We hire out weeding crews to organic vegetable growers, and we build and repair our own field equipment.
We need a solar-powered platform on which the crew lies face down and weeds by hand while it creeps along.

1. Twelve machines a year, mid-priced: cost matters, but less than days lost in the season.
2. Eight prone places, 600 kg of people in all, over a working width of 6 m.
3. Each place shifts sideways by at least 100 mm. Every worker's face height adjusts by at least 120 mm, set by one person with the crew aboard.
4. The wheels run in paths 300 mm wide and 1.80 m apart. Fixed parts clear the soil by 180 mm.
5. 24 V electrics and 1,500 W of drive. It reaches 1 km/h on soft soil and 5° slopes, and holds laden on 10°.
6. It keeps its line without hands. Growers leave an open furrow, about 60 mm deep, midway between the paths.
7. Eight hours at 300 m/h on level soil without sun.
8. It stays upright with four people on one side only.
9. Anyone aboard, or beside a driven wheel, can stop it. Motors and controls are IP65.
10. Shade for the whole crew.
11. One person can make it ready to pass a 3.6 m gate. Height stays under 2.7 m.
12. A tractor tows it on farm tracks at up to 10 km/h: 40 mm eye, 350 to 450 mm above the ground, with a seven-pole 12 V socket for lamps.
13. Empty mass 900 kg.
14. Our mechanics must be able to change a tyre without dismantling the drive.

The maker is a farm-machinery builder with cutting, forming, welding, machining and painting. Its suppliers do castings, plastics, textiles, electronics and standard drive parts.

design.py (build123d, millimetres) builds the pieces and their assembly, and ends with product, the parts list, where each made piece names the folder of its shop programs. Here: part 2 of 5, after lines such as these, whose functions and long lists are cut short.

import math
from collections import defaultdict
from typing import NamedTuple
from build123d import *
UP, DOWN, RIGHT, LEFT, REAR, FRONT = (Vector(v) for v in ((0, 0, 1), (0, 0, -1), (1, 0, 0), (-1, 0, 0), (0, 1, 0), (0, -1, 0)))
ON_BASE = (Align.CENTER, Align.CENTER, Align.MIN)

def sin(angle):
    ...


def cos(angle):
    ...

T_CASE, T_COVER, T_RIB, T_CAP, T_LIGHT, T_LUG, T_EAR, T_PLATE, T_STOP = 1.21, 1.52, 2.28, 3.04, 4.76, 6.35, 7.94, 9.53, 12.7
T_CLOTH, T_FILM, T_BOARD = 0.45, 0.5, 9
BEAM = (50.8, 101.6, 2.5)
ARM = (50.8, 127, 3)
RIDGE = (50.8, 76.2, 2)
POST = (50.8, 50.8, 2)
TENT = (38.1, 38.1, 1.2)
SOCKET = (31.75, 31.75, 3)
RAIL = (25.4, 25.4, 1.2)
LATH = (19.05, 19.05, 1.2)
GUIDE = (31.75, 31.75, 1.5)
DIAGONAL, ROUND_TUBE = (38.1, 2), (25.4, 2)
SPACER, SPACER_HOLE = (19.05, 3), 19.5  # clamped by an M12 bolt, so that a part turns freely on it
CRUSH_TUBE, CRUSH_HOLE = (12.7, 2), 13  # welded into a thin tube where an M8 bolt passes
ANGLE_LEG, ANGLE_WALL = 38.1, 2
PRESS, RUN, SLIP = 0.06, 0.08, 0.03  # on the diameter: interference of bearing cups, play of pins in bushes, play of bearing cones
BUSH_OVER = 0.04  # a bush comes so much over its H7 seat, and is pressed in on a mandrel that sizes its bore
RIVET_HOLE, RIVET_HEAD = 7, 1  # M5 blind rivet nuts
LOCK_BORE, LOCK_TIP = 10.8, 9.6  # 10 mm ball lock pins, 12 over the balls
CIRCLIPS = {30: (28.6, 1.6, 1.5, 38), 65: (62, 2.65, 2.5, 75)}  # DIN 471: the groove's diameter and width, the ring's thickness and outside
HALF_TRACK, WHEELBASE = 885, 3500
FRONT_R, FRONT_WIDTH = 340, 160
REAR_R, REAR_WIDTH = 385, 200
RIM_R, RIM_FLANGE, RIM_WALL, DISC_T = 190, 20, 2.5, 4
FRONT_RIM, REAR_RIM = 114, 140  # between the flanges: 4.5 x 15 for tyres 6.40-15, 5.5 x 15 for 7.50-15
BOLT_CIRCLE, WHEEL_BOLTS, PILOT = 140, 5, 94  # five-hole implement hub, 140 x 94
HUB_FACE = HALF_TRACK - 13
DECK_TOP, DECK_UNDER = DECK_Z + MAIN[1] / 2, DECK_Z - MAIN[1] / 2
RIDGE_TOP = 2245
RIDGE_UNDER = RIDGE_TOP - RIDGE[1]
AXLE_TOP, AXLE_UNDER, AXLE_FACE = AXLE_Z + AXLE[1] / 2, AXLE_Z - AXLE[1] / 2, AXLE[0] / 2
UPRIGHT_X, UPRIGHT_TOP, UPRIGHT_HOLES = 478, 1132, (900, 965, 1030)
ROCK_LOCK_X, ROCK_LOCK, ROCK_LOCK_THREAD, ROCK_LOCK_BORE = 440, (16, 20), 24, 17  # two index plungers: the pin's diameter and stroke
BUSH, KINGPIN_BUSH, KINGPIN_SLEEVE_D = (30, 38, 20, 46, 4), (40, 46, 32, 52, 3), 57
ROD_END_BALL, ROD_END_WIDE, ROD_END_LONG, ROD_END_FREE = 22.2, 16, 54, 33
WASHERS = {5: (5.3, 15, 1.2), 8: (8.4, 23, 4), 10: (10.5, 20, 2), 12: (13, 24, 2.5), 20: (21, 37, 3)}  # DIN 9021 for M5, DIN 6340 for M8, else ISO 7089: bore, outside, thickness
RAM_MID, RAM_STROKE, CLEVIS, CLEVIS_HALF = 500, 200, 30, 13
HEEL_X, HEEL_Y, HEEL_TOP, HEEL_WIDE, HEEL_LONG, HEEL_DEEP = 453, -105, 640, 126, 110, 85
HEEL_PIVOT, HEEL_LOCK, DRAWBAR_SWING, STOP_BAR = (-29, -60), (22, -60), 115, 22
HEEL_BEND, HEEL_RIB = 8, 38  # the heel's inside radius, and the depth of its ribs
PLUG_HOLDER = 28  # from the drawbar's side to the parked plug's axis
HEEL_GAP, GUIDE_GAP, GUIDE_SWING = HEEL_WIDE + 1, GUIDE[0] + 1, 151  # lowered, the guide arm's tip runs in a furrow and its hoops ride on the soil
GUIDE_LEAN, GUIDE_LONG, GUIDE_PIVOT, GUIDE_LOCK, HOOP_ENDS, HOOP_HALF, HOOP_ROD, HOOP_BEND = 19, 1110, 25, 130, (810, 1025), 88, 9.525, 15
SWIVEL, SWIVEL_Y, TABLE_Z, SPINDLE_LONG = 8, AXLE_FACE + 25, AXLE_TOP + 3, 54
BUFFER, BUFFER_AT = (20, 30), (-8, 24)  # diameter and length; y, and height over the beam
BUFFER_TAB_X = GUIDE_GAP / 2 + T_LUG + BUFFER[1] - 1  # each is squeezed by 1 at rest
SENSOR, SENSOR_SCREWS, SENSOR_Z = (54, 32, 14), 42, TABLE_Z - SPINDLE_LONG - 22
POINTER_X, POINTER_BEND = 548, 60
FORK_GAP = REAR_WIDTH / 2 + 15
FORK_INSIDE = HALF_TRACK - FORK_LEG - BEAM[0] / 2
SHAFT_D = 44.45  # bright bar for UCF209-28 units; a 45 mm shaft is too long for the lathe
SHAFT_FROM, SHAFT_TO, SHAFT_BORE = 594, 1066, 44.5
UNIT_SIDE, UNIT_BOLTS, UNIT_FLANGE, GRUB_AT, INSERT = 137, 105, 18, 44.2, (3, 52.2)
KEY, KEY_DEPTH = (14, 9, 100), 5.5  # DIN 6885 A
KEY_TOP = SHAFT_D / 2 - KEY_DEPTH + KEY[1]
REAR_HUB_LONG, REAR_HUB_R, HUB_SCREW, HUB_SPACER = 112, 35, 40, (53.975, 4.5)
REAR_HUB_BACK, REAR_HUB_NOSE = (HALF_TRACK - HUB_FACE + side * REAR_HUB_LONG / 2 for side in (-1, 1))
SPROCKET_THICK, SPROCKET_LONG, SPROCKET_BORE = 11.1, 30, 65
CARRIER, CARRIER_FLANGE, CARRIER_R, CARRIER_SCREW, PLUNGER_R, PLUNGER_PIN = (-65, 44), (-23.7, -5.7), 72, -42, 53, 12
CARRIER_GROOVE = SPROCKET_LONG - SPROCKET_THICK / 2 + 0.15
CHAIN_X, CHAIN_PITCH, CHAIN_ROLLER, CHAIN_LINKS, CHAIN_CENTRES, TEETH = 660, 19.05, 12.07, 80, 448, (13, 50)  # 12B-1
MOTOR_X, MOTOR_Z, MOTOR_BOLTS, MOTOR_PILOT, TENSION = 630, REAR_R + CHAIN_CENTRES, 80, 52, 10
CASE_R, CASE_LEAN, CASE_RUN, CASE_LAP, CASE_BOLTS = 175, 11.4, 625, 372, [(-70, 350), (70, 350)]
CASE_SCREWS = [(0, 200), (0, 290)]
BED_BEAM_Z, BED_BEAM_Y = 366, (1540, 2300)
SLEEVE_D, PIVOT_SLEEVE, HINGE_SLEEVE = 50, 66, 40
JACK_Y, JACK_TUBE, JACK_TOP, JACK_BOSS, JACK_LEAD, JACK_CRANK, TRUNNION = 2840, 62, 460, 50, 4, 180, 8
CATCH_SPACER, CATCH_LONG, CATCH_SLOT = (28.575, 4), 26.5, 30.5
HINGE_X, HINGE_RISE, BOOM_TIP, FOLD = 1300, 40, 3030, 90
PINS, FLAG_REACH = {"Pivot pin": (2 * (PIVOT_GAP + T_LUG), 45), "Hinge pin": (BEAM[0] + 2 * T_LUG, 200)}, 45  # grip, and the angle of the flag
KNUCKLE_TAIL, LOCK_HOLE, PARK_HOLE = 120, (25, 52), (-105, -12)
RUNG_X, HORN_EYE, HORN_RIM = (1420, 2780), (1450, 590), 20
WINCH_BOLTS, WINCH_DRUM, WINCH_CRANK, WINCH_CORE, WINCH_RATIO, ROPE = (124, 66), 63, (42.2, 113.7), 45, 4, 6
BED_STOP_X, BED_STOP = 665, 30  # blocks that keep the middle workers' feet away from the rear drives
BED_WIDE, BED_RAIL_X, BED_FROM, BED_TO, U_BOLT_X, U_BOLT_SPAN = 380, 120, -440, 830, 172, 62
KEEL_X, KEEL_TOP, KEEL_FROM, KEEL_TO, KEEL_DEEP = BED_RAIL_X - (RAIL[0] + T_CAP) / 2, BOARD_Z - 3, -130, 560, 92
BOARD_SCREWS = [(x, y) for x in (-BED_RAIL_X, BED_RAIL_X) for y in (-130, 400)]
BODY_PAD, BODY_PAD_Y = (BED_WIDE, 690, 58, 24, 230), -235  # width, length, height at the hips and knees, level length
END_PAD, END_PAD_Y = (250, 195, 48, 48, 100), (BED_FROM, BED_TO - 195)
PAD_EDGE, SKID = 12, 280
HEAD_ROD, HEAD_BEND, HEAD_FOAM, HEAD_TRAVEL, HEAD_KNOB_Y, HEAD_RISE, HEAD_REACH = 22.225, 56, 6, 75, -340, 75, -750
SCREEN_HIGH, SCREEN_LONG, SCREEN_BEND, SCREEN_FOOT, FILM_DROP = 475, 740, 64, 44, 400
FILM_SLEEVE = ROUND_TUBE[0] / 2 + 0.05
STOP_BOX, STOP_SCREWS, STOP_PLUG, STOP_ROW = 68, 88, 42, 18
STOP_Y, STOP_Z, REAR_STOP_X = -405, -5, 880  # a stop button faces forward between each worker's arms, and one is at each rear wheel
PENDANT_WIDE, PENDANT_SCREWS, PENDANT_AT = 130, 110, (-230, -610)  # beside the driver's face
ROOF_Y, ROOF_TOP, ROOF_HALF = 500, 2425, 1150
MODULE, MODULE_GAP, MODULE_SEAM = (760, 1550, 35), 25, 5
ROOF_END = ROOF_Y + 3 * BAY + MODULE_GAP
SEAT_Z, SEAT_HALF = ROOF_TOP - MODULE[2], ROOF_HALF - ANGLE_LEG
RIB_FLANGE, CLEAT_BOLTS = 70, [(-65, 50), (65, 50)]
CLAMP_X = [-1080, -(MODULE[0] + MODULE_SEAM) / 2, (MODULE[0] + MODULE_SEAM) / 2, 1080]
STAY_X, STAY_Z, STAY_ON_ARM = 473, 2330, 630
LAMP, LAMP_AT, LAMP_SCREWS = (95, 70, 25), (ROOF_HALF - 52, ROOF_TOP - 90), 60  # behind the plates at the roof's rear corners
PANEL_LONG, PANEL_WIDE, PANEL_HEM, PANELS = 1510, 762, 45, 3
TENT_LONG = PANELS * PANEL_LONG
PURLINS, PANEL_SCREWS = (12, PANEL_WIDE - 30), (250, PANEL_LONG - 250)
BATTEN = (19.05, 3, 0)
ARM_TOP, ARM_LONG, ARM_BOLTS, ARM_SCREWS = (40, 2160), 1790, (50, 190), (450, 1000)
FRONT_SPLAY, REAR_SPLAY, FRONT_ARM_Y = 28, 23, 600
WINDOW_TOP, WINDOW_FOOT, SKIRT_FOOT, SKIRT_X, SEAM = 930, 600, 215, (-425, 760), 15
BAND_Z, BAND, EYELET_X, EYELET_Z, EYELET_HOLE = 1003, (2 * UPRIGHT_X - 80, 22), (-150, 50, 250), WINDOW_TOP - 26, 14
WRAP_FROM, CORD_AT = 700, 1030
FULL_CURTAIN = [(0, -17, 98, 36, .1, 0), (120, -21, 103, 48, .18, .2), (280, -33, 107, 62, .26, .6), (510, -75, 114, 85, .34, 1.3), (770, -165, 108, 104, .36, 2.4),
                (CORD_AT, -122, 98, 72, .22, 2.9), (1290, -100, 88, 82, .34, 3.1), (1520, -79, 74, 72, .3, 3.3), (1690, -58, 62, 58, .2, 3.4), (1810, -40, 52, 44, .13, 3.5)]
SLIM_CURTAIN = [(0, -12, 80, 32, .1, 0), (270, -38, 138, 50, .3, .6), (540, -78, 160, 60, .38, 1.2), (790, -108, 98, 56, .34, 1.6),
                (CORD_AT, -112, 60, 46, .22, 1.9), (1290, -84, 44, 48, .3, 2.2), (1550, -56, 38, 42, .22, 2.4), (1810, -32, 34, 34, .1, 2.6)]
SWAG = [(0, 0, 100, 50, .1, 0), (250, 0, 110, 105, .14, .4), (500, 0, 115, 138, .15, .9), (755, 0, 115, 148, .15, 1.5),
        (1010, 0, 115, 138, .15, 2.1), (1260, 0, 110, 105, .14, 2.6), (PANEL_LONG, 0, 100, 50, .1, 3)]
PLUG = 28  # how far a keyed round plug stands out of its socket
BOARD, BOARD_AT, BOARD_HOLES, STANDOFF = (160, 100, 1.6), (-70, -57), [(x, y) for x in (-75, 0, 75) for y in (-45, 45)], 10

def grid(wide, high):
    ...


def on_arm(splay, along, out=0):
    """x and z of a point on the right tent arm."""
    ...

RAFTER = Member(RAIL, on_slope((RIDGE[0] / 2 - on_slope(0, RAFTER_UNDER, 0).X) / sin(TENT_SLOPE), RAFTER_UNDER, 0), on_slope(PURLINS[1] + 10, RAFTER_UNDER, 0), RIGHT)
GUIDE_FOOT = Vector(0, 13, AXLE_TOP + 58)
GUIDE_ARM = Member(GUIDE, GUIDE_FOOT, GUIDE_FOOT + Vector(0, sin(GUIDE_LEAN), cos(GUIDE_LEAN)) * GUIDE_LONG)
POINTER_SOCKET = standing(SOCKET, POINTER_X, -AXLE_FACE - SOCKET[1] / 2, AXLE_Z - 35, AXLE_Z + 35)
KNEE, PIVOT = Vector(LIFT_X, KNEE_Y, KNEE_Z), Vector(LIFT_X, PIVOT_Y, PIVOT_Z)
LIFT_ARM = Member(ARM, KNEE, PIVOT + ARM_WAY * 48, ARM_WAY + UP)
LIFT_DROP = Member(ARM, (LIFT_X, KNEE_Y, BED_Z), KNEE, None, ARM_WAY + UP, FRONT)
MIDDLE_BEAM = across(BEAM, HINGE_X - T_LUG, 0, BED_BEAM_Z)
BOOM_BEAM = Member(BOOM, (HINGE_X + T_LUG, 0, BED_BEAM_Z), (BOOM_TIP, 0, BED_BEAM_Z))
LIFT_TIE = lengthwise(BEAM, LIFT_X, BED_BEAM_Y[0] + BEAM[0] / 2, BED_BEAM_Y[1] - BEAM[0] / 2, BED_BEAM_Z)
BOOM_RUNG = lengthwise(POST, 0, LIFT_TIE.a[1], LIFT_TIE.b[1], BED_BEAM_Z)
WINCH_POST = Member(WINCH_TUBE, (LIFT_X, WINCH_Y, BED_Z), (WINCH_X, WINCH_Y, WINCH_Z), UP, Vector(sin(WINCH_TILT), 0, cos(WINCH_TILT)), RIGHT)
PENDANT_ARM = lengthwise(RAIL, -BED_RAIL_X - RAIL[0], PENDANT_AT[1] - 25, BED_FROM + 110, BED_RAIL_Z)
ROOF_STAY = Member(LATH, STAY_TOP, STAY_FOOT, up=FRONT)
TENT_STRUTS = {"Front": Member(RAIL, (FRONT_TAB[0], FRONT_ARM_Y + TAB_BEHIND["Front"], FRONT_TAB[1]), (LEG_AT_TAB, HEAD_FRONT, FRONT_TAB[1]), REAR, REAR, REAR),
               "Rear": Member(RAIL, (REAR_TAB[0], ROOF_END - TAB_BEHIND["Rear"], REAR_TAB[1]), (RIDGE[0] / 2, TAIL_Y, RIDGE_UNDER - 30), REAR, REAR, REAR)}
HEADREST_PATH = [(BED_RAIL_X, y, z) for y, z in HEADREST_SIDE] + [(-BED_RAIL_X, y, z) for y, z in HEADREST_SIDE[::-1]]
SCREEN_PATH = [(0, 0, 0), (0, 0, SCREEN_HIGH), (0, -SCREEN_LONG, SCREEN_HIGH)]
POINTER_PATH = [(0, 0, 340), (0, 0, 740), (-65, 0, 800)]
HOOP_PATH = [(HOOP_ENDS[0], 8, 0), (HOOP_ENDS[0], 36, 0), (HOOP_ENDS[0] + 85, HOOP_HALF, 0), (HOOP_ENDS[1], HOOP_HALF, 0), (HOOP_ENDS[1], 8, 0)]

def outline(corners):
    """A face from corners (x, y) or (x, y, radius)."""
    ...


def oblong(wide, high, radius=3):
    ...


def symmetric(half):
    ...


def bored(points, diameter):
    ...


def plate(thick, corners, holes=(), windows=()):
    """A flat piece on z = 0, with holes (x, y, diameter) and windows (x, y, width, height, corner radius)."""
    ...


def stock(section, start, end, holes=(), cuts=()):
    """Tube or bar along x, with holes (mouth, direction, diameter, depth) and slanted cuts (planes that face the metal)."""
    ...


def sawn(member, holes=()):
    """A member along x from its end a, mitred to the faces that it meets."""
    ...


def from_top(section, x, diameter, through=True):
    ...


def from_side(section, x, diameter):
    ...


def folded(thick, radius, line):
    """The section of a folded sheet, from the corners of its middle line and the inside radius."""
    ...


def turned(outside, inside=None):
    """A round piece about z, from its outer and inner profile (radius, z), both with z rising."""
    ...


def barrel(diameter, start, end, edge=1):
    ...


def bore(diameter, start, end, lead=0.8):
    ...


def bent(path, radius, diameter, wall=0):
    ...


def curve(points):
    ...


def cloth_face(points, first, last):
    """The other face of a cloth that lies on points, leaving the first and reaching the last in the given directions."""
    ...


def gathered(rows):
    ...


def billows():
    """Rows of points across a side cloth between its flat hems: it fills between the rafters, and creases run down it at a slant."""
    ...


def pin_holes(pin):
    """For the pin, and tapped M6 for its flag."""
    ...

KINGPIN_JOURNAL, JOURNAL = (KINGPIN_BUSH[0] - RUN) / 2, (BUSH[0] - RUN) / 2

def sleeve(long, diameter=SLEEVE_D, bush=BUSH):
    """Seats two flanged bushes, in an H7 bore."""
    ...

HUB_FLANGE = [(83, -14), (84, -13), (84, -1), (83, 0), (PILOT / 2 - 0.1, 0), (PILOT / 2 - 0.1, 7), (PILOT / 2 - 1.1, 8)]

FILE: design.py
def make_heel_rib():
    """The eye pulls beside the heel; two of these, under the tube's walls, carry that moment out to the flanges."""
    half = HEEL_WIDE / 2 - T_LUG - 0.3
    return plate(T_LIGHT, symmetric([(half, -HEEL_RIB, 2), (half, 0, HEEL_BEND + 1)]))


def make_drawbar_cheek():
    """Its jaws reach over and under the axle beam."""
    back, low, high = -AXLE_FACE - HEEL_Y, AXLE_UNDER - 0.3 - HEEL_TOP, AXLE_TOP + 0.3 - HEEL_TOP
    jaws = [(back, low - 16, 20), (back + 60, low - 10, 4), (back + 60, low), (back, low), (back, high), (back + 60, high), (back + 60, high + 10, 4), (back, high + 16, 20)]
    return plate(T_PLATE, [(-80, low - 4, 5), *jaws, (-52, high - 4, 12), (-80, low + 25, 8)], [(*HEEL_PIVOT, 12.5), (*HEEL_LOCK, LOCK_BORE)])


def make_drawbar_stop():
    return plate(T_PLATE, oblong(HEEL_GAP, STOP_BAR, 1))


def make_drawbar_spacer():
    return stock(SPACER, 0, HEEL_GAP)


def make_plug_holder():
    return plate(T_LIGHT, [(-PLUG_HOLDER, -25), (26, -25, 22), (26, 25, 22), (-PLUG_HOLDER, 25)], [(0, 0, 36.3)])


def make_guide_arm():
    return sawn(GUIDE_ARM, [from_side(GUIDE, GUIDE_PIVOT, SPACER_HOLE), from_side(GUIDE, GUIDE_LOCK, LOCK_BORE)] + [from_side(GUIDE, x, 9.8) for x in HOOP_ENDS])


def make_guide_cheek():
    holes = [(along * sin(GUIDE_LEAN), along * cos(GUIDE_LEAN), d) for along, d in ((GUIDE_PIVOT, 12.5), (GUIDE_LOCK, LOCK_BORE))]
    foot = TABLE_Z + T_LUG - GUIDE_FOOT.Z
    return plate(T_LUG, [(-38, foot), (34, foot), (76, 130, 8), (24, 150, 12)], holes)


def make_guide_table():
    """The lowered arm lies on its front edge, and its front corners meet the buffers' tabs."""
    pivot, dip = GUIDE_FOOT + GUIDE_ARM.way * GUIDE_PIVOT, GUIDE_SWING - GUIDE_LEAN - 90
    front = SWIVEL_Y - pivot.Y + ((pivot.Z - TABLE_Z - T_LUG) * cos(dip) - GUIDE[1] / 2) / sin(dip)
    half = (BUFFER_TAB_X - front * sin(SWIVEL)) / cos(SWIVEL)
    return plate(T_LUG, symmetric([(half, -front, 1), (26, 26, 22)]), [(0, 0, BUSH[0] + 0.1)])


SPINDLE_PROFILE, SPINDLE_GROOVE = barrel(2 * JOURNAL, -T_LUG - 5, SPINDLE_LONG), HINGE_SLEEVE + 2 * BUSH[4] + 0.2


def circlip_groove(d, start):
    root, wide, *_ = CIRCLIPS[d]
    return Pos(0, 0, start) * plate(wide, Circle(d, mode=Mode.PRIVATE), [(0, 0, root)])


def make_guide_spindle():
    groove = circlip_groove(BUSH[0], SPINDLE_GROOVE)
    with BuildPart() as piece:
        add(turned(SPINDLE_PROFILE))
        add(groove, mode=Mode.SUBTRACT)
        with Locations((0, 0, SPINDLE_LONG)):
            Hole(4, 20)  # tapped M8 for the sensor's magnet
    return piece.part


def make_buffer_tab():
    y, z = BUFFER_AT
    return plate(T_LUG, [(-39, 0), (y + 16, 0), (y + 16, z + 15, 10), (y - 16, z + 15, 10), (-39, 14, 4)], [(y, z, 6.6)])


def make_sensor_bracket():
    return plate(T_CAP, symmetric([(32, AXLE_FACE - SWIVEL_Y), (32, 18, 6)]), [(side * SENSOR_SCREWS / 2, 0, 4.5) for side in (-1, 1)])


def make_guide_stop():
    return plate(T_PLATE, oblong(GUIDE_GAP, STOP_BAR, 1))


def make_guide_spacer():
    return stock(SPACER, 0, GUIDE_GAP)


def make_guide_hoop():
    return bent(HOOP_PATH, HOOP_BEND, HOOP_ROD)


def make_pointer_socket():
    return sawn(POINTER_SOCKET, [from_top(SOCKET, POINTER_SOCKET.length / 2, 9, through=False)])


def make_row_pointer():
    return bent(POINTER_PATH, POINTER_BEND, *ROUND_TUBE)


# ---------------------------------------------------------------- Rear drive

KEY_X = (CHAIN_X + sum(CARRIER) / 2, HALF_TRACK)


def make_wheel_shaft():
    with BuildPart() as piece:
        add(stock((SHAFT_D, 0), 0, SHAFT_TO - SHAFT_FROM))
        with BuildSketch(Plane.XY.offset(SHAFT_D / 2)), Locations([(x - SHAFT_FROM, 0) for x in KEY_X]):
            SlotOverall(KEY[2], KEY[0])
        extrude(amount=-KEY_DEPTH, mode=Mode.SUBTRACT)
    return piece.part


HUB_BARREL = barrel(2 * REAR_HUB_R, REAR_HUB_BACK, REAR_HUB_NOSE)
REAR_HUB_PROFILE = [*HUB_BARREL[:2], (REAR_HUB_R, -14), *HUB_FLANGE, (REAR_HUB_R, 8), *HUB_BARREL[2:]], bore(SHAFT_BORE, REAR_HUB_BACK, REAR_HUB_NOSE)
CARRIER_PROFILE = ([*barrel(2 * REAR_HUB_R, *CARRIER)[:2], (REAR_HUB_R, CARRIER_FLANGE[0]), *barrel(2 * CARRIER_R, *CARRIER_FLANGE),
                    ((SPROCKET_BORE - RUN) / 2, CARRIER_FLANGE[1]), *barrel(SPROCKET_BORE - RUN, *CARRIER)[2:]], bore(SHAFT_BORE, *CARRIER))
KEYWAY_TOP = KEY_TOP + 0.3


def make_rear_hub():
    with BuildPart() as piece:
        add(turned(*REAR_HUB_PROFILE))
        with PolarLocations(BOLT_CIRCLE / 2, WHEEL_BOLTS):
            Hole(7)  # tapped M14
        Box(KEYWAY_TOP, KEY[0], 200, align=(Align.MIN, Align.CENTER, Align.CENTER), mode=Mode.SUBTRACT)
        with Locations(Plane((0, 0, HUB_SCREW), z_dir=RIGHT)):
            Cylinder(4, REAR_HUB_R, align=ON_BASE, mode=Mode.SUBTRACT)  # M8 set screw on the key
    return piece.part


def make_hub_spacer():
    """One on each side of the hub carries the wheel's side load to a bearing's inner ring."""
    return stock(HUB_SPACER, 0, FORK_GAP + T_PLATE + INSERT[0] - REAR_HUB_LONG / 2 - 0.2)


def make_sprocket_carrier():
    groove = circlip_groove(SPROCKET_BORE, CARRIER_GROOVE)
    with BuildPart() as piece:
        add(turned(*CARRIER_PROFILE))
        add(groove, mode=Mode.SUBTRACT)
        with GridLocations(0, 2 * PLUNGER_R, 1, 2):
            Hole(10)  # tapped M20 x 1.5
        Box(KEYWAY_TOP, KEY[0], 200, align=(Align.MIN, Align.CENTER, Align.CENTER), mode=Mode.SUBTRACT)
        with Locations(Plane((0, 0, CARRIER_SCREW), z_dir=RIGHT)):
            Cylinder(4, REAR_HUB_R, align=ON_BASE, mode=Mode.SUBTRACT)  # M8 set screw on the key
    return piece.part


def case_half(radius, height):
    """Half the chain case's width at a height above the wheel's axis."""
    return (radius - height * sin(CASE_LEAN)) / cos(CASE_LEAN)


def case_outline(radius, top):
    with BuildSketch(mode=Mode.PRIVATE) as face:
        with BuildLine():
            x, y = radius * cos(CASE_LEAN), radius * sin(CASE_LEAN)
            ThreePointArc((-x, y), (0, -radius), (x, y))
            Polyline((x, y), (case_half(radius, top), top), (-case_half(radius, top), top), (-x, y))
        make_face()
    return face.sketch


def make_motor_plate():
    """Slotted to tension the chain; tapped M6 for the case."""
    low, top = CASE_LAP - 40, DECK_UNDER - REAR_R
    slots = [(x, CHAIN_CENTRES + y, 11, 11 + TENSION, 5.4) for x, y in grid(MOTOR_BOLTS, MOTOR_BOLTS)]
    fork = [(MOTOR_PILOT / 2 + 0.25, CHAIN_CENTRES + (MOTOR_PILOT + TENSION) / 2, MOTOR_PILOT / 2 - 1), (MOTOR_PILOT / 2 + 0.25, low, 5)]
    return plate(T_EAR, symmetric([*fork, (case_half(CASE_R - 1.5, low), low, 5), (case_half(CASE_R - 1.5, top), top)]), bored(CASE_BOLTS, 6), slots)


def make_motor_gusset():
    return plate(T_LIGHT, [(0, 0), (0, -120), (12, -120), (110, -12), (110, 0)])


def make_case_back():
    return plate(T_CASE, case_outline(CASE_R + 4, DECK_UNDER - REAR_R - 3), [(0, 0, 62)] + bored(CASE_SCREWS, 5.5))


def make_case_cover():
    return plate(T_CASE, case_outline(CASE_R + 4, CASE_LAP), [(0, 0, 2 * CARRIER_R - 4)] + bored(CASE_BOLTS, 6.6))  # the carrier's flange closes the large hole


def make_case_band():
    with BuildPart() as piece:
        with BuildSketch():
            with BuildLine():
                run = Vector(-sin(CASE_LEAN), cos(CASE_LEAN)) * CASE_RUN
                inner, outer = (Vector(cos(CASE_LEAN), sin(CASE_LEAN)) * r for r in (CASE_R, CASE_R + T_CASE))
                for p in (inner, outer):
                    ThreePointArc(p, (0, -p.length), (-p.X, p.Y))
                mirror(Polyline(inner, inner + run, outer + run, outer), Plane.YZ)
            make_face()
        extrude(amount=FORK_INSIDE - RIVET_HEAD - T_CASE - 1 - MOTOR_X, dir=UP)
    return piece.part


# ---------------------------------------------------------------- Lift frame and booms

def make_lift_arm():
    return sawn(LIFT_ARM, [from_side(ARM, (PIVOT - KNEE).length, SLEEVE_D)])


def make_lift_drop():
    return sawn(LIFT_DROP)


def make_lift_tie():
    return sawn(LIFT_TIE)


def make_pivot_sleeve():
    return turned(*sleeve(PIVOT_SLEEVE))


def pin_profile(pin):
    return barrel(2 * JOURNAL, -PINS[pin][0] - 3, T_CAP + 6, 1.5)


def make_pivot_pin():
    return turned(pin_profile("Pivot pin"))


def make_hinge_pin():
    return turned(pin_profile("Hinge pin"))


def make_pin_flag():
    return plate(T_CAP, [(-24, -25, 21), (FLAG_REACH + 13, -13, 11), (FLAG_REACH + 13, 13, 11), (-24, 25, 21)], [(0, 0, BUSH[0] + 0.1), (FLAG_REACH, 0, 7)])


def make_jack_lug():
    return plate(T_LUG, symmetric([(48, -140, 8), (26, 27, 22)]), [(0, 0, 20.3)])


def make_trunnion_spacer():
    return stock(SPACER, 0, TRUNNION)


def make_catch_spacer():
    return stock(CATCH_SPACER, 0, CATCH_LONG)


def make_middle_beam():
    return sawn(MIDDLE_BEAM)


def make_boom_beam():
    return sawn(BOOM_BEAM)


def make_boom_rung():
    return sawn(BOOM_RUNG)


def make_butt_plate():
    """A pair of these bears the lowered boom."""
    return plate(T_LUG, oblong(BEAM[0] - 1, BEAM[1] - 1, 5), [(0, 0, 8)])


def make_boom_end():
    """Stands above the beam, so that no bed slides off."""
    return plate(T_CAP, symmetric([(BEAM[0] / 2, -BEAM[1] / 2, 5), (BEAM[0] / 2, BEAM[1] / 2 + 12, 5)]))


def make_bed_stop():
    return plate(T_PLATE, oblong(BED_STOP, BED_STOP))


def make_hinge_lug():
    """The lock pin goes from its parking hole to the upper one when the boom is raised."""
    return plate(T_LUG, [(-130, -105, 8), (-9, -105, 4), (-9, -36), (31, -27, 28), (31, 46, 30), (-72, 46, 18), (-130, 5, 18)], [*pin_holes("Hinge pin"), (-LOCK_HOLE[1], LOCK_HOLE[0], LOCK_BORE), (*PARK_HOLE, LOCK_BORE)])


def make_hinge_pad():
    """Leads the knuckles' pull into both webs of the beam."""
    return plate(T_EAR, oblong(KNUCKLE_TAIL + 10, BEAM[0] - 3, 5))


def make_hinge_knuckle():
    """Its nose lands on the middle beam when the boom is upright."""
    sole = T_EAR - HINGE_RISE
    return plate(T_LUG, [(-HINGE_RISE, -HINGE_RISE + 1, HINGE_RISE + 2), (10, -HINGE_RISE + 1), (10, sole), (KNUCKLE_TAIL, sole), (KNUCKLE_TAIL, sole + 14, 4), (42, 72, 14), (-HINGE_RISE, 72, 8)],
                 [(0, 0, SLEEVE_D + 0.2), (*LOCK_HOLE, LOCK_BORE)])


def make_hinge_sleeve():
    return turned(*sleeve(HINGE_SLEEVE))


def make_rope_horn():
    x, y = HORN_EYE[0] - RUNG_X[0], HORN_EYE[1] - BED_BEAM_Z
    half = POST[0] / 2
    return plate(T_LUG, [(-48, -20), (-half - 0.4, -20), (-half - 0.4, half), (half + 0.4, half), (half + 0.4, -20), (x + HORN_RIM, -20), (x + HORN_RIM, y + HORN_RIM, 16), (x - HORN_RIM, y + HORN_RIM, 16), (-48, 40, 20)], [(x, y, 14)])


def make_winch_post():
    return sawn(WINCH_POST)


def make_winch_plate():
    return plate(T_LUG, oblong(158, 100, 8), bored(grid(*WINCH_BOLTS), 11) + [(0, 0, 8)])


# ---------------------------------------------------------------- Beds and screens

def make_bed_saddle():
    half, ear = BED_WIDE / 2, U_BOLT_SPAN / 2 + 17
    side = [(135, -18, 8), (150, -ear, 8), (half, -ear, 6), (half, ear, 6), (150, ear, 8), (135, 18, 8)]
    return plate(T_LUG, symmetric(side), bored(grid(2 * U_BOLT_X, U_BOLT_SPAN), 11))


HEAD_SLOT = (2 * HEAD_TRAVEL + 8, 8.6)


def make_bed_rail():
    """The board's screws go in from below, through wide holes in the lower wall."""
    holes = [hole for _, y in BOARD_SCREWS[:2] for hole in (from_top(RAIL, y, 4.5, through=False), ((y, 0, 0), DOWN, 10, RAIL[1]))]
    with BuildPart() as piece:
        add(stock(RAIL, BED_FROM, BED_TO, holes))
        with BuildSketch(), Locations((HEAD_KNOB_Y, 0)):
            SlotOverall(*HEAD_SLOT)  # its ends stop the headrest's clamp screw
        extrude(amount=-RAIL[1], mode=Mode.SUBTRACT)
    return piece.part


def make_bed_skid():
    return plate(T_LUG, oblong(SKID, 20))


def make_stop_plate():
    """Between the rails, under the chest pad; tapped M5."""
    half = BED_RAIL_X - RAIL[0] / 2
    return plate(T_LIGHT, symmetric([(STOP_SCREWS / 2 + 10, STOP_Z - 12, 5), (STOP_SCREWS / 2 + 22, T_LUG + 3, 8), (half, T_LUG + 3), (half, KEEL_TOP)]), [(side * STOP_SCREWS / 2, STOP_Z, 5) for side in (-1, 1)])


def make_pendant_arm():
    return sawn(PENDANT_ARM)


def make_pendant_plate():
    """Welded under its arm; tapped M5."""
    arm, half = PENDANT_ARM.a[0] - PENDANT_AT[0] + 9, PENDANT_WIDE / 2
    return plate(T_LIGHT, [(-half, 22, 5), (-half, -22, 10), (-20, -120, 10), (20, -120, 10), (arm, -22, 5), (arm, 22, 5)], [(side * PENDANT_SCREWS / 2, 0, 5) for side in (-1, 1)])


def make_bed_hook():
    """Reaches under the rear beam, so that weight on the chest pad can't lift the bed's tail."""
    behind, under = BEAM[0] / 2 + 2, -BEAM[1] - 1
    return plate(T_CAP, [(behind, KEEL_TOP), (behind, under, 2), (2, under, 3), (2, under - 16, 5), (behind + 26, under - 16, 10), (behind + 26, KEEL_TOP)])


def make_bed_keel():
    """A bed of the second row stands on one beam only, and straddles it with two of these."""
    jaw = BEAM[0] / 2 + 0.4
    return plate(T_CAP, [(KEEL_FROM, KEEL_TOP), (KEEL_FROM, 0, 10), (-jaw - 22, -KEEL_DEEP, 8), (-jaw, -KEEL_DEEP, 3), (-jaw, T_LUG), (jaw, T_LUG), (jaw, -KEEL_DEEP, 3),
                         (jaw + 30, -KEEL_DEEP, 20), (KEEL_TO, T_LUG, 8), (KEEL_TO, KEEL_TOP)])


def make_bed_board():
    narrow, wide = BED_RAIL_X + 10, BED_WIDE / 2
    hips, knees = BODY_PAD_Y, BODY_PAD_Y + BODY_PAD[1]
    return plate(T_BOARD, symmetric([(narrow, BED_FROM, 10), (narrow, hips, 10), (wide, hips, 10), (wide, knees, 10), (narrow, knees, 10), (narrow, BED_TO, 10)]), bored(BOARD_SCREWS, 3),
                 [(0, (knees + END_PAD_Y[1]) / 2, 190, 130, 20)])


def pad_side(pad, inset=0, lower=0):
    """A pad seen from the side: level under the hips, then falling."""
    _, long, high, low, level = pad
    fall = [(level, high - lower)] if high != low else []
    return [(inset, 0), (long - inset, 0), (long - inset, low - lower + (high - low) * inset / (long - level)), *fall, (inset, high - lower)]


def cushion(pad, inset=0, below=0):
    """The shape of a covered pad, or of what lies so far inside it."""
    with BuildPart() as piece:
        with BuildSketch(Plane.YZ):
            add(outline([(y, z, 100 - inset) if y == pad[4] else (y, z or -below) for y, z in pad_side(pad, inset, inset)]))
        extrude(amount=pad[0] / 2 - inset, both=True)
        rim = piece.faces().sort_by(Axis.Z)[0].edges()
        seams = [e for e in piece.edges().filter_by(Axis.X) if PAD_EDGE < e.center().Y < pad[1] - PAD_EDGE]
        fillet([e for e in piece.edges() if e not in rim and e not in seams], PAD_EDGE - inset)
    return piece.part


def foam(pad):
    with BuildPart() as piece:
        with BuildSketch(Plane.YZ):
            Polygon(*pad_side(pad, PAD_EDGE, T_CLOTH), align=None)
        extrude(amount=pad[0] / 2 - PAD_EDGE, both=True)
    return piece.part


def cover(pad):
    with BuildPart() as piece:
        add(cushion(pad))
        add(cushion(pad, T_CLOTH, below=1), mode=Mode.SUBTRACT)
    return piece.part


def make_body_foam():
    return foam(BODY_PAD)


def make_body_cover():
    return cover(BODY_PAD)


def make_end_foam():
    return foam(END_PAD)


def make_end_cover():
    return cover(END_PAD)


def make_headrest():
    with BuildPart() as piece:
        add(bent(HEADREST_PATH, HEAD_BEND, HEAD_ROD))
        with Locations((0, HEAD_KNOB_Y)), GridLocations(2 * BED_RAIL_X, 0, 2, 1):
            Hole(4)  # tapped M8
    return piece.part


def make_screen_post():
    return bent(SCREEN_PATH, SCREEN_BEND, *ROUND_TUBE)


def make_screen_foot():
    return plate(T_LUG, oblong(SCREEN_FOOT, U_BOLT_SPAN + 34, 5), [(0, -U_BOLT_SPAN / 2, 11), (0, U_BOLT_SPAN / 2, 11), (0, 0, 10)])


def make_screen_film():
    """Hangs from a sleeve round the post's arm."""
    with BuildPart() as piece:
        with BuildSketch() as edge, Locations((FILM_SLEEVE + T_FILM / 2, 0)):
            Rectangle(T_FILM, SCREEN_LONG - SCREEN_BEND - 4)
        extrude(amount=-FILM_DROP)
        revolve(edge.sketch, axis=Axis((0, 0, 0), FRONT), revolution_arc=300)
    return piece.part


# ---------------------------------------------------------------- Roof

def make_fascia():
    """The end rib; its height counts from the ridge."""
    top = ROOF_TOP - RIDGE_TOP
    return plate(T_RIB, symmetric([(150, 0, 1200), (800, top - 56, 1500), (ROOF_HALF, top - 48, 4), (ROOF_HALF, top, 4)]), bored(CLEAT_BOLTS, 13.5) + [(side * STAY_X, STAY_Z - RIDGE_TOP, 9) for side in (-1, 1)])


def make_lamp_plate():
    """Drops from each end of the rear rib; its origin is the lamp's middle."""
    end = ROOF_HALF - LAMP_AT[0]
    return plate(T_RIB, [(end, 70), (-190, 70), (-190, 40), (-110, 36, 80), (-55, -40, 10), (end, -40, 5)], [(0, 0, 14)] + [(side * LAMP_SCREWS / 2, 0, 4.5) for side in (-1, 1)])


def make_roof_rib():
    top = SEAT_Z - RIDGE_TOP
    with BuildPart() as piece:
        web = -RIB_FLANGE / 2 + T_RIB / 2
        extrude(Plane.YZ * folded(T_RIB, 3, [(web, 0), (web, top - T_RIB / 2), (RIB_FLANGE / 2, top - T_RIB / 2)]), amount=SEAT_HALF, both=True)
        extrude(Plane.XZ * outline(symmetric([(130, 0), (740, top - 95), (SEAT_HALF, top - 35), (SEAT_HALF, top)])), amount=RIB_FLANGE, both=True, mode=Mode.INTERSECT)
        with BuildSketch(Plane.XZ), Locations(CLEAT_BOLTS):
            Circle(6.75)
        extrude(amount=RIB_FLANGE, both=True, mode=Mode.SUBTRACT)
        with Locations([(x, 0, top) for x in CLAMP_X]):
            Hole(4.5, 2 * T_RIB)
    return piece.part


def angle_bar(long, holes=(), gauge=MODULE_GAP / 2):
    """Its corner lies on the x axis, its legs along y and z."""
    with BuildPart() as piece:
        with BuildSketch(Plane.YZ):
            Rectangle(ANGLE_LEG, ANGLE_WALL, align=Align.MIN)
            Rectangle(ANGLE_WALL, ANGLE_LEG, align=Align.MIN)
        extrude(amount=long / 2, both=True)
        for x in holes:
            with Locations((x, gauge)):
                Hole(4.5)
    return piece.part


def make_edge_rail():
    return angle_bar(ROOF_END - ROOF_Y)

def make_module_seat():
    return angle_bar(2 * SEAT_HALF, CLAMP_X)


def make_module_clamp():
    return plate(T_EAR, oblong(60, MODULE_GAP + 22, 4), [(0, 0, 9)])


def make_end_clamp():
    return plate(T_EAR, [(x, y + 4.5, r) for x, y, r in oblong(60, MODULE_GAP + 13, 4)], [(0, 0, 9)])


def make_roof_stay():
    return stock(LATH, -16, ROOF_STAY.length + 16, [from_top(LATH, x, CRUSH_HOLE) for x in (0, ROOF_STAY.length)])


def make_stay_sleeve():
    return stock(CRUSH_TUBE, 0, LATH[1])


# ---------------------------------------------------------------- Tent

CLOTH_SCREWS = [k * PANEL_LONG + x for k in range(PANELS) for x in PANEL_SCREWS]


def make_rafter():
    return sawn(RAFTER)


def make_purlin():
    return stock(LATH, 0, TENT_LONG, [from_top(LATH, x, 3.8, through=False) for x in CLOTH_SCREWS])


def make_batten():
    return stock(BATTEN, 0, TENT_LONG, [from_top(BATTEN, x, 5.5) for x in CLOTH_SCREWS])


def make_side_cloth():
    sections = []
    for inner in billows():
        outer, hem, skin = cloth_face(inner, REAR, REAR), REAR * PANEL_HEM, UP * T_CLOTH
        foot = Wire.make_polygon([inner[-1], inner[-1] + hem, inner[-1] + hem + skin, outer[-1]], close=False)
        head = Wire.make_polygon([outer[0], inner[0] - hem + skin, inner[0] - hem, inner[0]], close=False)
        sections.append(Face(Wire([curve(inner), *foot.edges(), curve(outer[::-1]), *head.edges()])))
    with BuildPart() as piece:
        loft(sections)
        with Locations([(x, y) for x in PANEL_SCREWS for y in PURLINS]):
            Hole(2.5, 5)
    return piece.part


def make_swag():
    return gathered(SWAG)


def on_left(rows):
    return [(x, -outer, -inner, *rest) for x, inner, outer, *rest in rows]


def make_full_curtain():
    return gathered(on_left(FULL_CURTAIN))


def make_slim_curtain():
    return gathered(SLIM_CURTAIN)


def make_arm_wrap():
    """Closes the back of a gathered curtain round its arm."""
    half = TENT[0] / 2 + 12
    with BuildPart() as piece:
        extrude(Plane.YZ * folded(T_CLOTH, 11, [(-half, 0), (-half, TENT[1] + T_CLOTH / 2), (half, TENT[1] + T_CLOTH / 2), (half, 0)]), amount=ARM_LONG - WRAP_FROM, dir=RIGHT)
    return piece.part


def make_tent_arm():
    return stock(TENT, 0, ARM_LONG, [from_top(TENT, x, CRUSH_HOLE) for x in (*ARM_BOLTS, STAY_ON_ARM)] + [from_top(TENT, x, 3.8, through=False) for x in ARM_SCREWS])


def make_arm_sleeve():
    return stock(CRUSH_TUBE, 0, TENT[1])


def make_front_tent_strut():
    return sawn(TENT_STRUTS["Front"])


def make_rear_tent_strut():
    return sawn(TENT_STRUTS["Rear"])


def make_strut_lug():
    return plate(T_PLATE, symmetric([(54, -60, 8), (54, 0, 8)]))


def make_arm_tab():
    return plate(T_LUG, [(x - 22, y, r) for x, y, r in oblong(76, 46, 6)], [(0, 0, 9)])


def on_arms(splay, spots, diameter):
    """Holes along both tent arms, counted from the ridge's underside."""
    return [(side * on_arm(splay, s)[0], on_arm(splay, s)[1] - RIDGE_UNDER, diameter) for side in (-1, 1) for s in spots]


def gable_point(splay, along, out):
    x, z = on_arm(splay, along, out)
    return x, z - RIDGE_UNDER


def arm_gusset(splay):
    return plate(T_LIGHT, symmetric([(*gable_point(splay, 215, -30), 6), (*gable_point(splay, 215, 22), 6), (ARM_TOP[0] + 8, 24, 4), (RIDGE[0] / 2, 24), (RIDGE[0] / 2, 0)]), on_arms(splay, ARM_BOLTS, 9))


def make_front_gusset():
    return arm_gusset(FRONT_SPLAY)


def make_rear_gusset():
    return arm_gusset(REAR_SPLAY)


def gable(splay, foot, slits=()):
    """An end sheet, which covers both arms down to the height foot."""
    edge = lambda z: (ARM_TOP[0] + 34 / cos(splay) + (ARM_TOP[1] - z) * sin(splay) / cos(splay), z - RIDGE_UNDER)
    notches = [(x, z - RIDGE_UNDER) for x0, x1, top in slits for x, z in ((x0, foot), (x0, top), (x1, top), (x1, foot))]
    return plate(T_CLOTH, notches + symmetric([edge(foot), edge(RIDGE_UNDER - 25)]), on_arms(splay, (*ARM_BOLTS, STAY_ON_ARM), 20) + on_arms(splay, ARM_SCREWS, 5))


def make_front_sheet():
    return gable(FRONT_SPLAY, WINDOW_TOP, [(-UPRIGHT_X - 24, -UPRIGHT_X + 24, 1046), (-348, -272, 986), (UPRIGHT_X - 24, UPRIGHT_X + 24, 1046)])


def make_rear_sheet():
    return gable(REAR_SPLAY, 1150)


def make_seam_band():
    """Doubles the front sheet above its window."""
    return plate(T_CLOTH, oblong(*BAND, 2))


def make_window():
    return plate(T_FILM, [(SKIRT_X[0], WINDOW_FOOT - SEAM), (UPRIGHT_X - 42, WINDOW_FOOT - SEAM), (UPRIGHT_X - 42, WINDOW_TOP + SEAM), (-258, WINDOW_TOP + SEAM), (-258, WINDOW_TOP - 46, 15),
                          (-362, WINDOW_TOP - 46, 15), (-362, WINDOW_TOP + SEAM), (SKIRT_X[0], WINDOW_TOP + SEAM)], [(x, EYELET_Z, EYELET_HOLE) for x in EYELET_X])


def make_skirt():
    return plate(T_CLOTH, [(SKIRT_X[0], SKIRT_FOOT + 60, 30), (SKIRT_X[0] + 190, SKIRT_FOOT, 200), (UPRIGHT_X - 24, SKIRT_FOOT), (UPRIGHT_X - 24, WINDOW_FOOT), (SKIRT_X[0], WINDOW_FOOT)])


def make_side_flap():
    return plate(T_CLOTH, [(UPRIGHT_X + 24, SKIRT_FOOT), (SKIRT_X[1], SKIRT_FOOT), (SKIRT_X[1] - 10, WINDOW_FOOT + 60, 200), (UPRIGHT_X + 160, WINDOW_TOP + SEAM), (UPRIGHT_X + 24, WINDOW_TOP + SEAM)])


# ---------------------------------------------------------------- Bought parts

HEXAGON = {6: (10, 4, 5.2), 8: (13, 5.3, 6.8), 10: (16, 6.4, 8.4), 12: (18, 7.5, 10.8), 14: (21, 8.8, 12.8), 20: (30, 12.5, 18)}  # across flats, head, nut


def hexagon(flats, high, hole=0):
    with BuildPart() as piece:
        with BuildSketch():
            RegularPolygon(flats / 2, 6, major_radius=False)
            if hole:
                Circle(hole / 2, mode=Mode.SUBTRACT)
        extrude(amount=high)
    return piece.part


def make_bolt(d, long):
    with BuildPart() as piece:
        add(hexagon(*HEXAGON[d][:2]))
        add(turned([(d / 2 - 0.6, -long), (d / 2, 0.6 - long), (d / 2, 0)]))
    return piece.part


def make_lock_nut(d):
    flats, _, high = HEXAGON[d]
    with BuildPart() as piece:
        add(hexagon(flats, high))
        add(turned([(0.47 * flats, high), (0.4 * flats, high + 0.3 * d)]))
        Hole(d / 2)
    return piece.part


def make_jam_nut():
    return hexagon(18, 6, 12)


def make_washer(d):
    inside, outside, thick = WASHERS[d]
    return plate(thick, Circle(outside / 2), [(0, 0, inside)])


def make_weld_nut():
    return hexagon(14, 6.5, 8)


def make_pan_screw(d, long):
    return turned([(0.4 * d, -long), (d / 2, 0.12 * d - long), (d / 2, 0), (0.95 * d, 0), (0.95 * d, 0.35 * d), (0.6 * d, 0.78 * d)])


def make_tapping_screw(d, long):
    return turned([(0.5, -long), (d / 2, 0.8 * d - long), (d / 2, 0), (0.95 * d, 0), (0.95 * d, 0.48 * d), (0.63 * d, 0.83 * d)])


def make_set_screw(d, long):
    with BuildPart() as piece:
        add(turned([(d / 2 - 0.6, -long), (d / 2, 0.6 - long), (d / 2, 0)]))
        add(Pos(0, 0, -0.39 * long) * hexagon(d / 2, long), mode=Mode.SUBTRACT)
    return piece.part


def make_lock_pin(grip):
    with BuildPart() as piece:
        add(turned([(3.5, -grip - LOCK_TIP), (5, 1.5 - grip - LOCK_TIP), (5, 0), (7, 0), (7, 2.5), (4, 2.5), (4, 21.5)]))
        add(Pos(0, 0, 2.5) * plate(15, oblong(40, 15, 7)))
    return piece.part


def make_clevis_pin():
    """Its spring clip snaps over the fork's shank, and comes off without a tool."""
    strip, side = 0.8, CLEVIS_HALF
    with BuildPart() as piece:
        add(turned([(4.5, -CLEVIS - 5), (6, -CLEVIS - 2), (6, 0), (9, 0), (9, 2), (8, 3)]))
        add(plate(strip, [(-11, -11, 10), (49, -11), (49, 11), (-11, 11, 10)]))
        half = [(side + strip, strip), (side + strip, -CLEVIS - 4), (side - 0.6, -CLEVIS - 0.1), (side, -CLEVIS - 0.1), (side, 0)]
        extrude(Plane.YZ.offset(42) * outline(symmetric(half)), amount=7)
    return piece.part


def make_circlip(d):
    root, _, thick, outside = CIRCLIPS[d]
    return plate(thick, Circle(outside / 2), [(0, 0, root)], [(d / 2, 0, d / 2, 3, 0.5)])


def make_index_plunger():
    """Drawn engaged."""
    thread = CARRIER_FLANGE[1] - CARRIER_FLANGE[0] - 0.5
    with BuildPart() as piece:
        add(hexagon(22, 10))
        add(turned([*barrel(PLUNGER_PIN, -thread - 15, 0)[:2], (PLUNGER_PIN / 2, -thread), (10, -thread), (10, 10), (8, 10), (8, 28), (15, 33), (15, 39), (9, 43)]))
    return piece.part


def make_axle_plunger():
    with BuildPart() as piece:
        add(hexagon(27, 12))
        add(turned([*barrel(ROCK_LOCK_THREAD, -T_STOP, 0)[:2], (ROCK_LOCK_THREAD / 2, 40)]))
        Hole(ROCK_LOCK[0] / 2 + 0.03)
    return piece.part


def make_axle_plunger_pin():
    d, stroke = ROCK_LOCK
    return turned([*barrel(d, -T_STOP - stroke, 0, 2)[:2], (d / 2, 40.1), (12, 40.1), (12, 56), (19, 62), (19, 68), (12, 72)])


def make_buffer():
    with BuildPart() as piece:
        add(turned(barrel(BUFFER[0], 0, BUFFER[1])))
        Cylinder(3, 8, align=ON_BASE, mode=Mode.SUBTRACT)
    return piece.part


def potted(size, screws):
    """A sealed unit with two M4 inserts in its base."""
    with BuildPart() as piece:
        add(plate(size[2], oblong(*size[:2], 8)))
        chamfer(piece.faces().sort_by(Axis.Z)[-1].edges(), 1.5)
        with GridLocations(screws, 0, 2, 1):
            Cylinder(2, 8, align=ON_BASE, mode=Mode.SUBTRACT)
    return piece.part


def make_row_sensor():
    with BuildPart() as piece:
        add(potted(SENSOR, SENSOR_SCREWS))
        add(plug((0, SENSOR[1] / 2, SENSOR[2] / 2), REAR, 12))
    return piece.part


def make_rear_lamp():
    return potted(LAMP, LAMP_SCREWS)


def make_trailer_plug():
    return turned([(7, 0), (9, 20), (19, 40), (19, 70), (22, 70), (22, 76), (18, 76), (18, 100)])


def make_eyelet():
    neck = EYELET_HOLE / 2
    return turned([(11, -1.5), (12, 0), (neck, 0), (neck, T_FILM), (12, T_FILM), (11, T_FILM + 1.5)], bore(12, -1.5, T_FILM + 1.5))


def make_rivet_nut():
    """As set, with its collar folded behind the wall."""
    body, wall = RIVET_HOLE / 2, BEAM[2]
    return turned([(body, -9.5), (body, -wall - 1.3), (4.7, -wall - 1.3), (4.7, -wall), (body, -wall), (body, 0), (5, 0), (5, RIVET_HEAD)], [(2.5, -9.5), (2.5, -4), (2.8, -4), (2.8, RIVET_HEAD)])


def make_standoff():
    with BuildPart() as piece:
        add(hexagon(5.5, STANDOFF))
        add(turned([(1.5, -6), (1.5, 0)]))
        with Locations((0, 0, STANDOFF)):
            Hole(1.5, 7)
    return piece.part


def make_u_bolt():
    low, half = -BEAM[1] - 5, U_BOLT_SPAN / 2
    return bent([(0, -half, 20), (0, -half, low), (0, half, low), (0, half, 20)], 9, 10)


def make_star_knob(d, long):
    with BuildPart() as piece:
        with BuildSketch(Plane.XY.offset(1.6 * d)):
            Circle(2.5 * d)
            with PolarLocations(2.9 * d, 7):
                Circle(0.8 * d, mode=Mode.SUBTRACT)
        extrude(amount=1.6 * d)
        add(turned([(d / 2, -long), (d / 2, 0), (d / 2 + 3, 0), (d / 2 + 3, 1.6 * d)]))
    return piece.part


def make_spring_pin(d, long):
    return turned(barrel(d, -long / 2, long / 2, 0.06 * d), [(0.3 * d, -long / 2), (0.3 * d, long / 2)])


def make_bush(size, lead=0.6):
    inside, seat, long, flange, thick = size
    radius = (seat + BUSH_OVER) / 2
    return turned([(radius - 0.6, thick - long), (radius, thick - long + 0.6), (radius, 0), (flange / 2, 0), (flange / 2, thick)], bore(inside, thick - long, thick, lead))


def raceway(size, z):
    return size[1] / 2 - 5.6 + 0.247 * z


def make_bearing_cup(size):
    return turned(barrel(size[1], 0, size[4], 0.6), [(raceway(size, z) + 0.03, z) for z in (0, size[4])])


def make_bearing_cone(size):
    """With its rollers."""
    inside, _, wide, cone, cup = size
    roller = (size[1] - inside) / 9
    low, high = (raceway(size, z) - 2 * roller for z in (3.5, cup))
    with BuildPart() as piece:
        add(turned([(low + 1.2, wide - cone), (low + 1.2, 3.5), (low + 0.4, 3.5), (high, cup), (high + 2.5, cup), (high + 2.5, wide)], bore(inside, wide - cone, wide, 0.6)))
        with PolarLocations(0, 16), Locations(Plane((raceway(size, 8.5) - 1.031 * roller, 0, 8.5), z_dir=(0.247, 0, 1))):
            Cylinder(roller, cup - 5)
    return piece.part


def make_hub_seal():
    return turned([(31, 0), (31, 7), (28.5, 7), (28.5, 1.5), (23, 1.5), (23, 6)], [(20, 0), (20, 1), (21, 2.5), (20, 4.5), (20, 6)])


def make_hub_cap():
    return turned([(25.5, -12), (26, -11), (26, 0), (29, 0), (29, 2), (26, 3), (24, 36), (18, 44), (0, 44)], [(24.6, -12), (24.6, 2), (22.8, 35.5), (17.4, 42.8), (0, 42.8)])


def make_rim(wide):
    """About the wheel's middle plane; the disc's back seats on the hub."""
    half, seat, well = wide / 2, HUB_FACE - HALF_TRACK, RIM_R - 20
    side = [(well, 18), (RIM_R, 30), (RIM_R, half), (RIM_R + RIM_FLANGE, half), (RIM_R + RIM_FLANGE, half + 9), (RIM_R + RIM_FLANGE - RIM_WALL, half + 9),
            (RIM_R + RIM_FLANGE - 2 * RIM_WALL, half + RIM_WALL), (RIM_R - RIM_WALL, half + RIM_WALL), (RIM_R - RIM_WALL, 31.5), (well - RIM_WALL, 19.5)]
    disc = [(PILOT / 2, seat), (90, seat), (108, seat + 20), (135, seat + 22), (well - 1, seat + 4)]
    with BuildPart() as piece:
        with BuildSketch(Plane.XZ):
            add(outline(side + [(r, -z) for r, z in side[::-1]]))
            add(outline(disc + [(r, z + DISC_T) for r, z in disc[::-1]]))
        revolve(axis=Axis.Z)
        with PolarLocations(BOLT_CIRCLE / 2, WHEEL_BOLTS):
            Hole(7.75)
        with Locations(Plane((well + 6, 0, 23.5), z_dir=(-0.5, 0, 0.85))):
            Cylinder(4, 34, align=ON_BASE)  # valve
    return piece.part


def carcass(radius, wide, rim):
    """A tyre without its tread, about z."""
    bead, lip, belly = rim / 2, RIM_R + RIM_FLANGE + 1, (RIM_R + radius) / 2 - 12
    outer = [(RIM_R, bead - 12), (RIM_R, bead), (lip, bead), (belly, wide / 2 + 2, 60), (radius - 14, wide / 2 - 5, 20), (radius, 22, 120)]
    inner = [(radius - 16, 20), (radius - 30, wide / 2 - 18), (belly, wide / 2 - 10), (lip, bead - 12)]
    other = lambda corners: [(c[0], -c[1], *c[2:]) for c in corners[::-1]]
    with BuildPart() as piece:
        revolve(Plane.XZ * outline(outer + other(outer) + other(inner) + inner), axis=Axis.Z)
    return piece.part


def make_front_tyre():
    with BuildPart() as piece:
        add(carcass(FRONT_R, FRONT_WIDTH, FRONT_RIM))
        with BuildSketch(Plane.XZ), Locations([(FRONT_R, z) for z in (-38, -13, 13, 38)]):
            Rectangle(20, 7)
        revolve(axis=Axis.Z, mode=Mode.SUBTRACT)  # grooves between the ribs
        for side in (-1, 1):
            with BuildSketch(Plane.XY.offset(side * 52)), PolarLocations(FRONT_R, 40, start_angle=side * 2.25):
                Rectangle(46, 15)
            extrude(amount=side * 40, mode=Mode.SUBTRACT)  # notches between the shoulder blocks
    return piece.part


def make_rear_tyre():
    with BuildPart() as lug:
        with BuildSketch(Plane.XZ):
            Polygon((REAR_R - 28, 3), (REAR_R, 3), (REAR_R - 1, 40), (REAR_R - 12, REAR_WIDTH / 2 - 8), (REAR_R - 46, REAR_WIDTH / 2 - 12), align=None)
        extrude(amount=13, both=True)
    with BuildPart() as piece:
        add(carcass(REAR_R - 20, REAR_WIDTH, REAR_RIM))
        add([Rot(0, 0, 10 * k) * Rot(180 * k + 18 * (-1) ** k, 0, 0) * lug.part for k in range(36)])  # traction lugs
        Cylinder(REAR_R - 0.01, 2 * REAR_WIDTH, mode=Mode.INTERSECT)
    return piece.part


def make_bearing_unit():
    with BuildPart() as piece:
        add(plate(UNIT_FLANGE, oblong(UNIT_SIDE, UNIT_SIDE, 16), bored(grid(UNIT_BOLTS, UNIT_BOLTS), 16)))
        add(turned([(53, UNIT_FLANGE), (48, 38)]))
        Hole(28.43)
    return piece.part


def make_bearing_insert():
    with BuildPart() as piece:
        add(turned(barrel(56.8, *INSERT, 0.5), bore(SHAFT_D, *INSERT)))
        with Locations(Plane((0, 0, GRUB_AT), z_dir=RIGHT)):
            Cylinder(4, 30, align=ON_BASE, mode=Mode.SUBTRACT)
    return piece.part


def make_key():
    return plate(KEY[1], SlotOverall(KEY[2], KEY[0]))


def pitch_radius(teeth):
    return CHAIN_PITCH / 2 / sin(180 / teeth)


def sprocket(teeth, hole, hub, long):
    pitch, seat, thick = pitch_radius(teeth), 0.51 * CHAIN_ROLLER, SPROCKET_THICK
    with BuildSketch(mode=Mode.PRIVATE) as gap:
        with BuildLine():
            x, y = pitch - seat * cos(62), seat * sin(62)
            ThreePointArc((x, y), (pitch - seat, 0), (x, -y))
            Polyline((x, -y), (x + 9 * sin(62), -y - 9 * cos(62)), (x + 9 * sin(62), y + 9 * cos(62)), (x, y))
        make_face()
    with BuildPart() as piece:
        with BuildSketch(Plane.XY.offset(-thick / 2)):
            Circle(pitch + 4.2)
            with PolarLocations(0, teeth):
                add(gap.sketch, mode=Mode.SUBTRACT)
            if pitch > hub:
                with PolarLocations(0.61 * pitch, 6):
                    Circle(0.22 * pitch, mode=Mode.SUBTRACT)
        extrude(amount=thick)
        add(turned([(hub / 2, thick / 2), (hub / 2, long - thick / 2)]))
        Hole(hole / 2)
    return piece.part


def make_motor_sprocket():
    with BuildPart() as piece:
        add(sprocket(TEETH[0], 30, 58, 35))
        Box(18.3, 8, 140, align=(Align.MIN, Align.CENTER, Align.CENTER), mode=Mode.SUBTRACT)
        with Locations(Plane((0, 0, 20), z_dir=RIGHT)):
            Cylinder(4, 29, align=ON_BASE, mode=Mode.SUBTRACT)
    return piece.part


def make_wheel_sprocket():
    with BuildPart() as piece:
        add(sprocket(TEETH[1], SPROCKET_BORE, 88, SPROCKET_LONG))
        chamfer([edge for edge in piece.edges().filter_by(GeomType.CIRCLE) if abs(edge.radius - SPROCKET_BORE / 2) < 0.01], 0.8)
        with GridLocations(0, 2 * PLUNGER_R, 1, 2):
            Hole(PLUNGER_PIN / 2 + 0.1)
    return piece.part


def chain_pins():
    """Each pin's place round the wheel's sprocket at the origin and the motor's on x."""
    small, large = map(pitch_radius, TEETH)
    lean = math.degrees(math.asin((large - small) / CHAIN_CENTRES))
    wrap_large, wrap_small = TEETH[1] * (90 + lean) / 360, TEETH[0] * (90 - lean) / 360
    leave, land = Vector(sin(lean), cos(lean)) * large, Vector(CHAIN_CENTRES, 0) + Vector(sin(lean), cos(lean)) * small
    half, upper = CHAIN_LINKS // 2, []
    for k in range(half + 1):
        if k <= wrap_large:
            upper.append(Vector(-large, 0).rotate(Axis.Z, -360 * k / TEETH[1]))
        elif half - k <= wrap_small:
            upper.append(Vector(CHAIN_CENTRES, 0) + Vector(small, 0).rotate(Axis.Z, 360 * (half - k) / TEETH[0]))
        else:
            upper.append(leave + (land - leave) * ((k - wrap_large) / (half - wrap_large - wrap_small)))
    return upper + [Vector(p.X, -p.Y) for p in upper[-2:0:-1]]


def make_chain():
    """Rollers between two bands of link plates."""
    small, large = map(pitch_radius, TEETH)
    lean = math.degrees(math.asin((large - small) / CHAIN_CENTRES))
    with BuildSketch(mode=Mode.PRIVATE) as band:
        for grow, mode in ((8, Mode.ADD), (-8, Mode.SUBTRACT)):
            a, b = Vector(sin(lean), cos(lean)) * (large + grow), Vector(CHAIN_CENTRES, 0) + Vector(sin(lean), cos(lean)) * (small + grow)
            with BuildLine():
                ThreePointArc(a, (-large - grow, 0), (a.X, -a.Y))
                Line((a.X, -a.Y), (b.X, -b.Y))
                ThreePointArc((b.X, -b.Y), (CHAIN_CENTRES + small + grow, 0), b)
                Line(b, a)
            make_face(mode=mode)
    with BuildPart() as piece:
        for z in (-9.7, 5.9):
            extrude(Pos(0, 0, z) * band.sketch, amount=3.8, dir=UP)
        with Locations(chain_pins()):
            Cylinder(CHAIN_ROLLER / 2, 11.8)
    return piece.part


def plug(seat, way, d=18):
    """A keyed round socket with its plug and coupling ring."""
    return Plane(seat, z_dir=way) * turned([(0.42 * d, -1), (0.42 * d, 5), (d / 2, 5), (d / 2, 16), (0.42 * d, 16), (0.34 * d, PLUG)])


MOTOR_BOX, MOTOR_PLUGS = (0, 76, -215), ((17, 12), (8, -18))  # middle of the terminal box; cable and place of the phases, and of brake, encoder and thermistor


def make_gearmotor():
    """From the flange back: three planetary stages, motor, spring brake with release lever, encoder."""
    with BuildPart() as piece:
        add(turned([(28, -385), (32, -381), (32, -352), (50, -352), (52, -350), (52, -304), (46, -304), (46, -300), (55, -300), (55, -168), (64, -168), (64, -150), (58, -148), (58, -18), (70, -16), (70, 0),
                    (MOTOR_PILOT / 2, 0), (MOTOR_PILOT / 2, 4.5), (MOTOR_PILOT / 2 - 0.5, 5)]))
        with Locations((0, 0, -235)), PolarLocations(57, 12, start_angle=15):
            Box(8, 4, 110)  # cooling ribs
        with Locations(MOTOR_BOX):
            Box(60, 50, 70)
        add([plug(Vector(MOTOR_BOX) + Vector(x, 8, -35), DOWN, 2 * d) for d, x in MOTOR_PLUGS])
        with Locations(Plane((0, -48, -328), z_dir=FRONT)):
            Cylinder(5, 22, align=ON_BASE)
        with Locations(grid(MOTOR_BOLTS, MOTOR_BOLTS)):
            Hole(5, 18)
        Hole(15.03, 50)
    return piece.part


def make_gearmotor_shaft():
    with BuildPart() as piece:
        add(turned(barrel(30, -50, 62)))
        with BuildSketch(Plane.YZ.offset(11)), Locations((0, 42)):
            SlotOverall(36, 8, rotation=90)
        extrude(amount=7)  # its key
    return piece.part


def make_rod_end():
    """The eye lies about z, the stud along x."""
    with BuildPart() as piece:
        Cylinder(16, 12)
        fillet(piece.edges().filter_by(GeomType.CIRCLE), 1.5)
        with Locations(Plane.YZ.offset(12)):
            Cone(5, 6, 6, align=ON_BASE)
        with Locations(Plane.YZ.offset(18)):
            Cylinder(6, ROD_END_LONG - 18, align=ON_BASE)
        Sphere(ROD_END_BALL / 2 + 0.03, mode=Mode.SUBTRACT)
    return piece.part


def make_rod_end_ball():
    with BuildPart() as piece:
        Sphere(ROD_END_BALL / 2)
        Box(30, 30, ROD_END_WIDE, mode=Mode.INTERSECT)
        Hole(6.02)
    return piece.part


RAM_MOUTH, RAM_SOCKET = RAM_MID - RAM_STROKE / 2 - 58, (72, 30, 26)


def clevis():
    """A fork about z at the origin, with its root toward +x."""
    with BuildPart() as piece:
        add(Pos(0, 0, -CLEVIS / 2) * plate(CLEVIS, [(-CLEVIS_HALF, -CLEVIS_HALF, 12), (54, -CLEVIS_HALF), (54, CLEVIS_HALF), (-CLEVIS_HALF, CLEVIS_HALF, 12)], [(0, 0, 12.2)]))
        Box(88, 40, T_PLATE + 0.5, mode=Mode.SUBTRACT)
    return piece.part


def make_actuator():
    with BuildPart() as piece:
        add(clevis())
        with BuildSketch(Plane.YZ.offset(50)), Locations((23, 0)):
            SlotOverall(98, 52)
        extrude(amount=45)  # gear case
        with Locations(Plane.YZ.offset(95)):
            Cylinder(19, RAM_MOUTH - 95, align=ON_BASE)
            Cylinder(12.55, RAM_MOUTH, align=ON_BASE, mode=Mode.SUBTRACT)
            with Locations((46, 0)):
                Cylinder(23, 92, align=ON_BASE)  # motor
        add(plug(RAM_SOCKET, UP))
    return piece.part
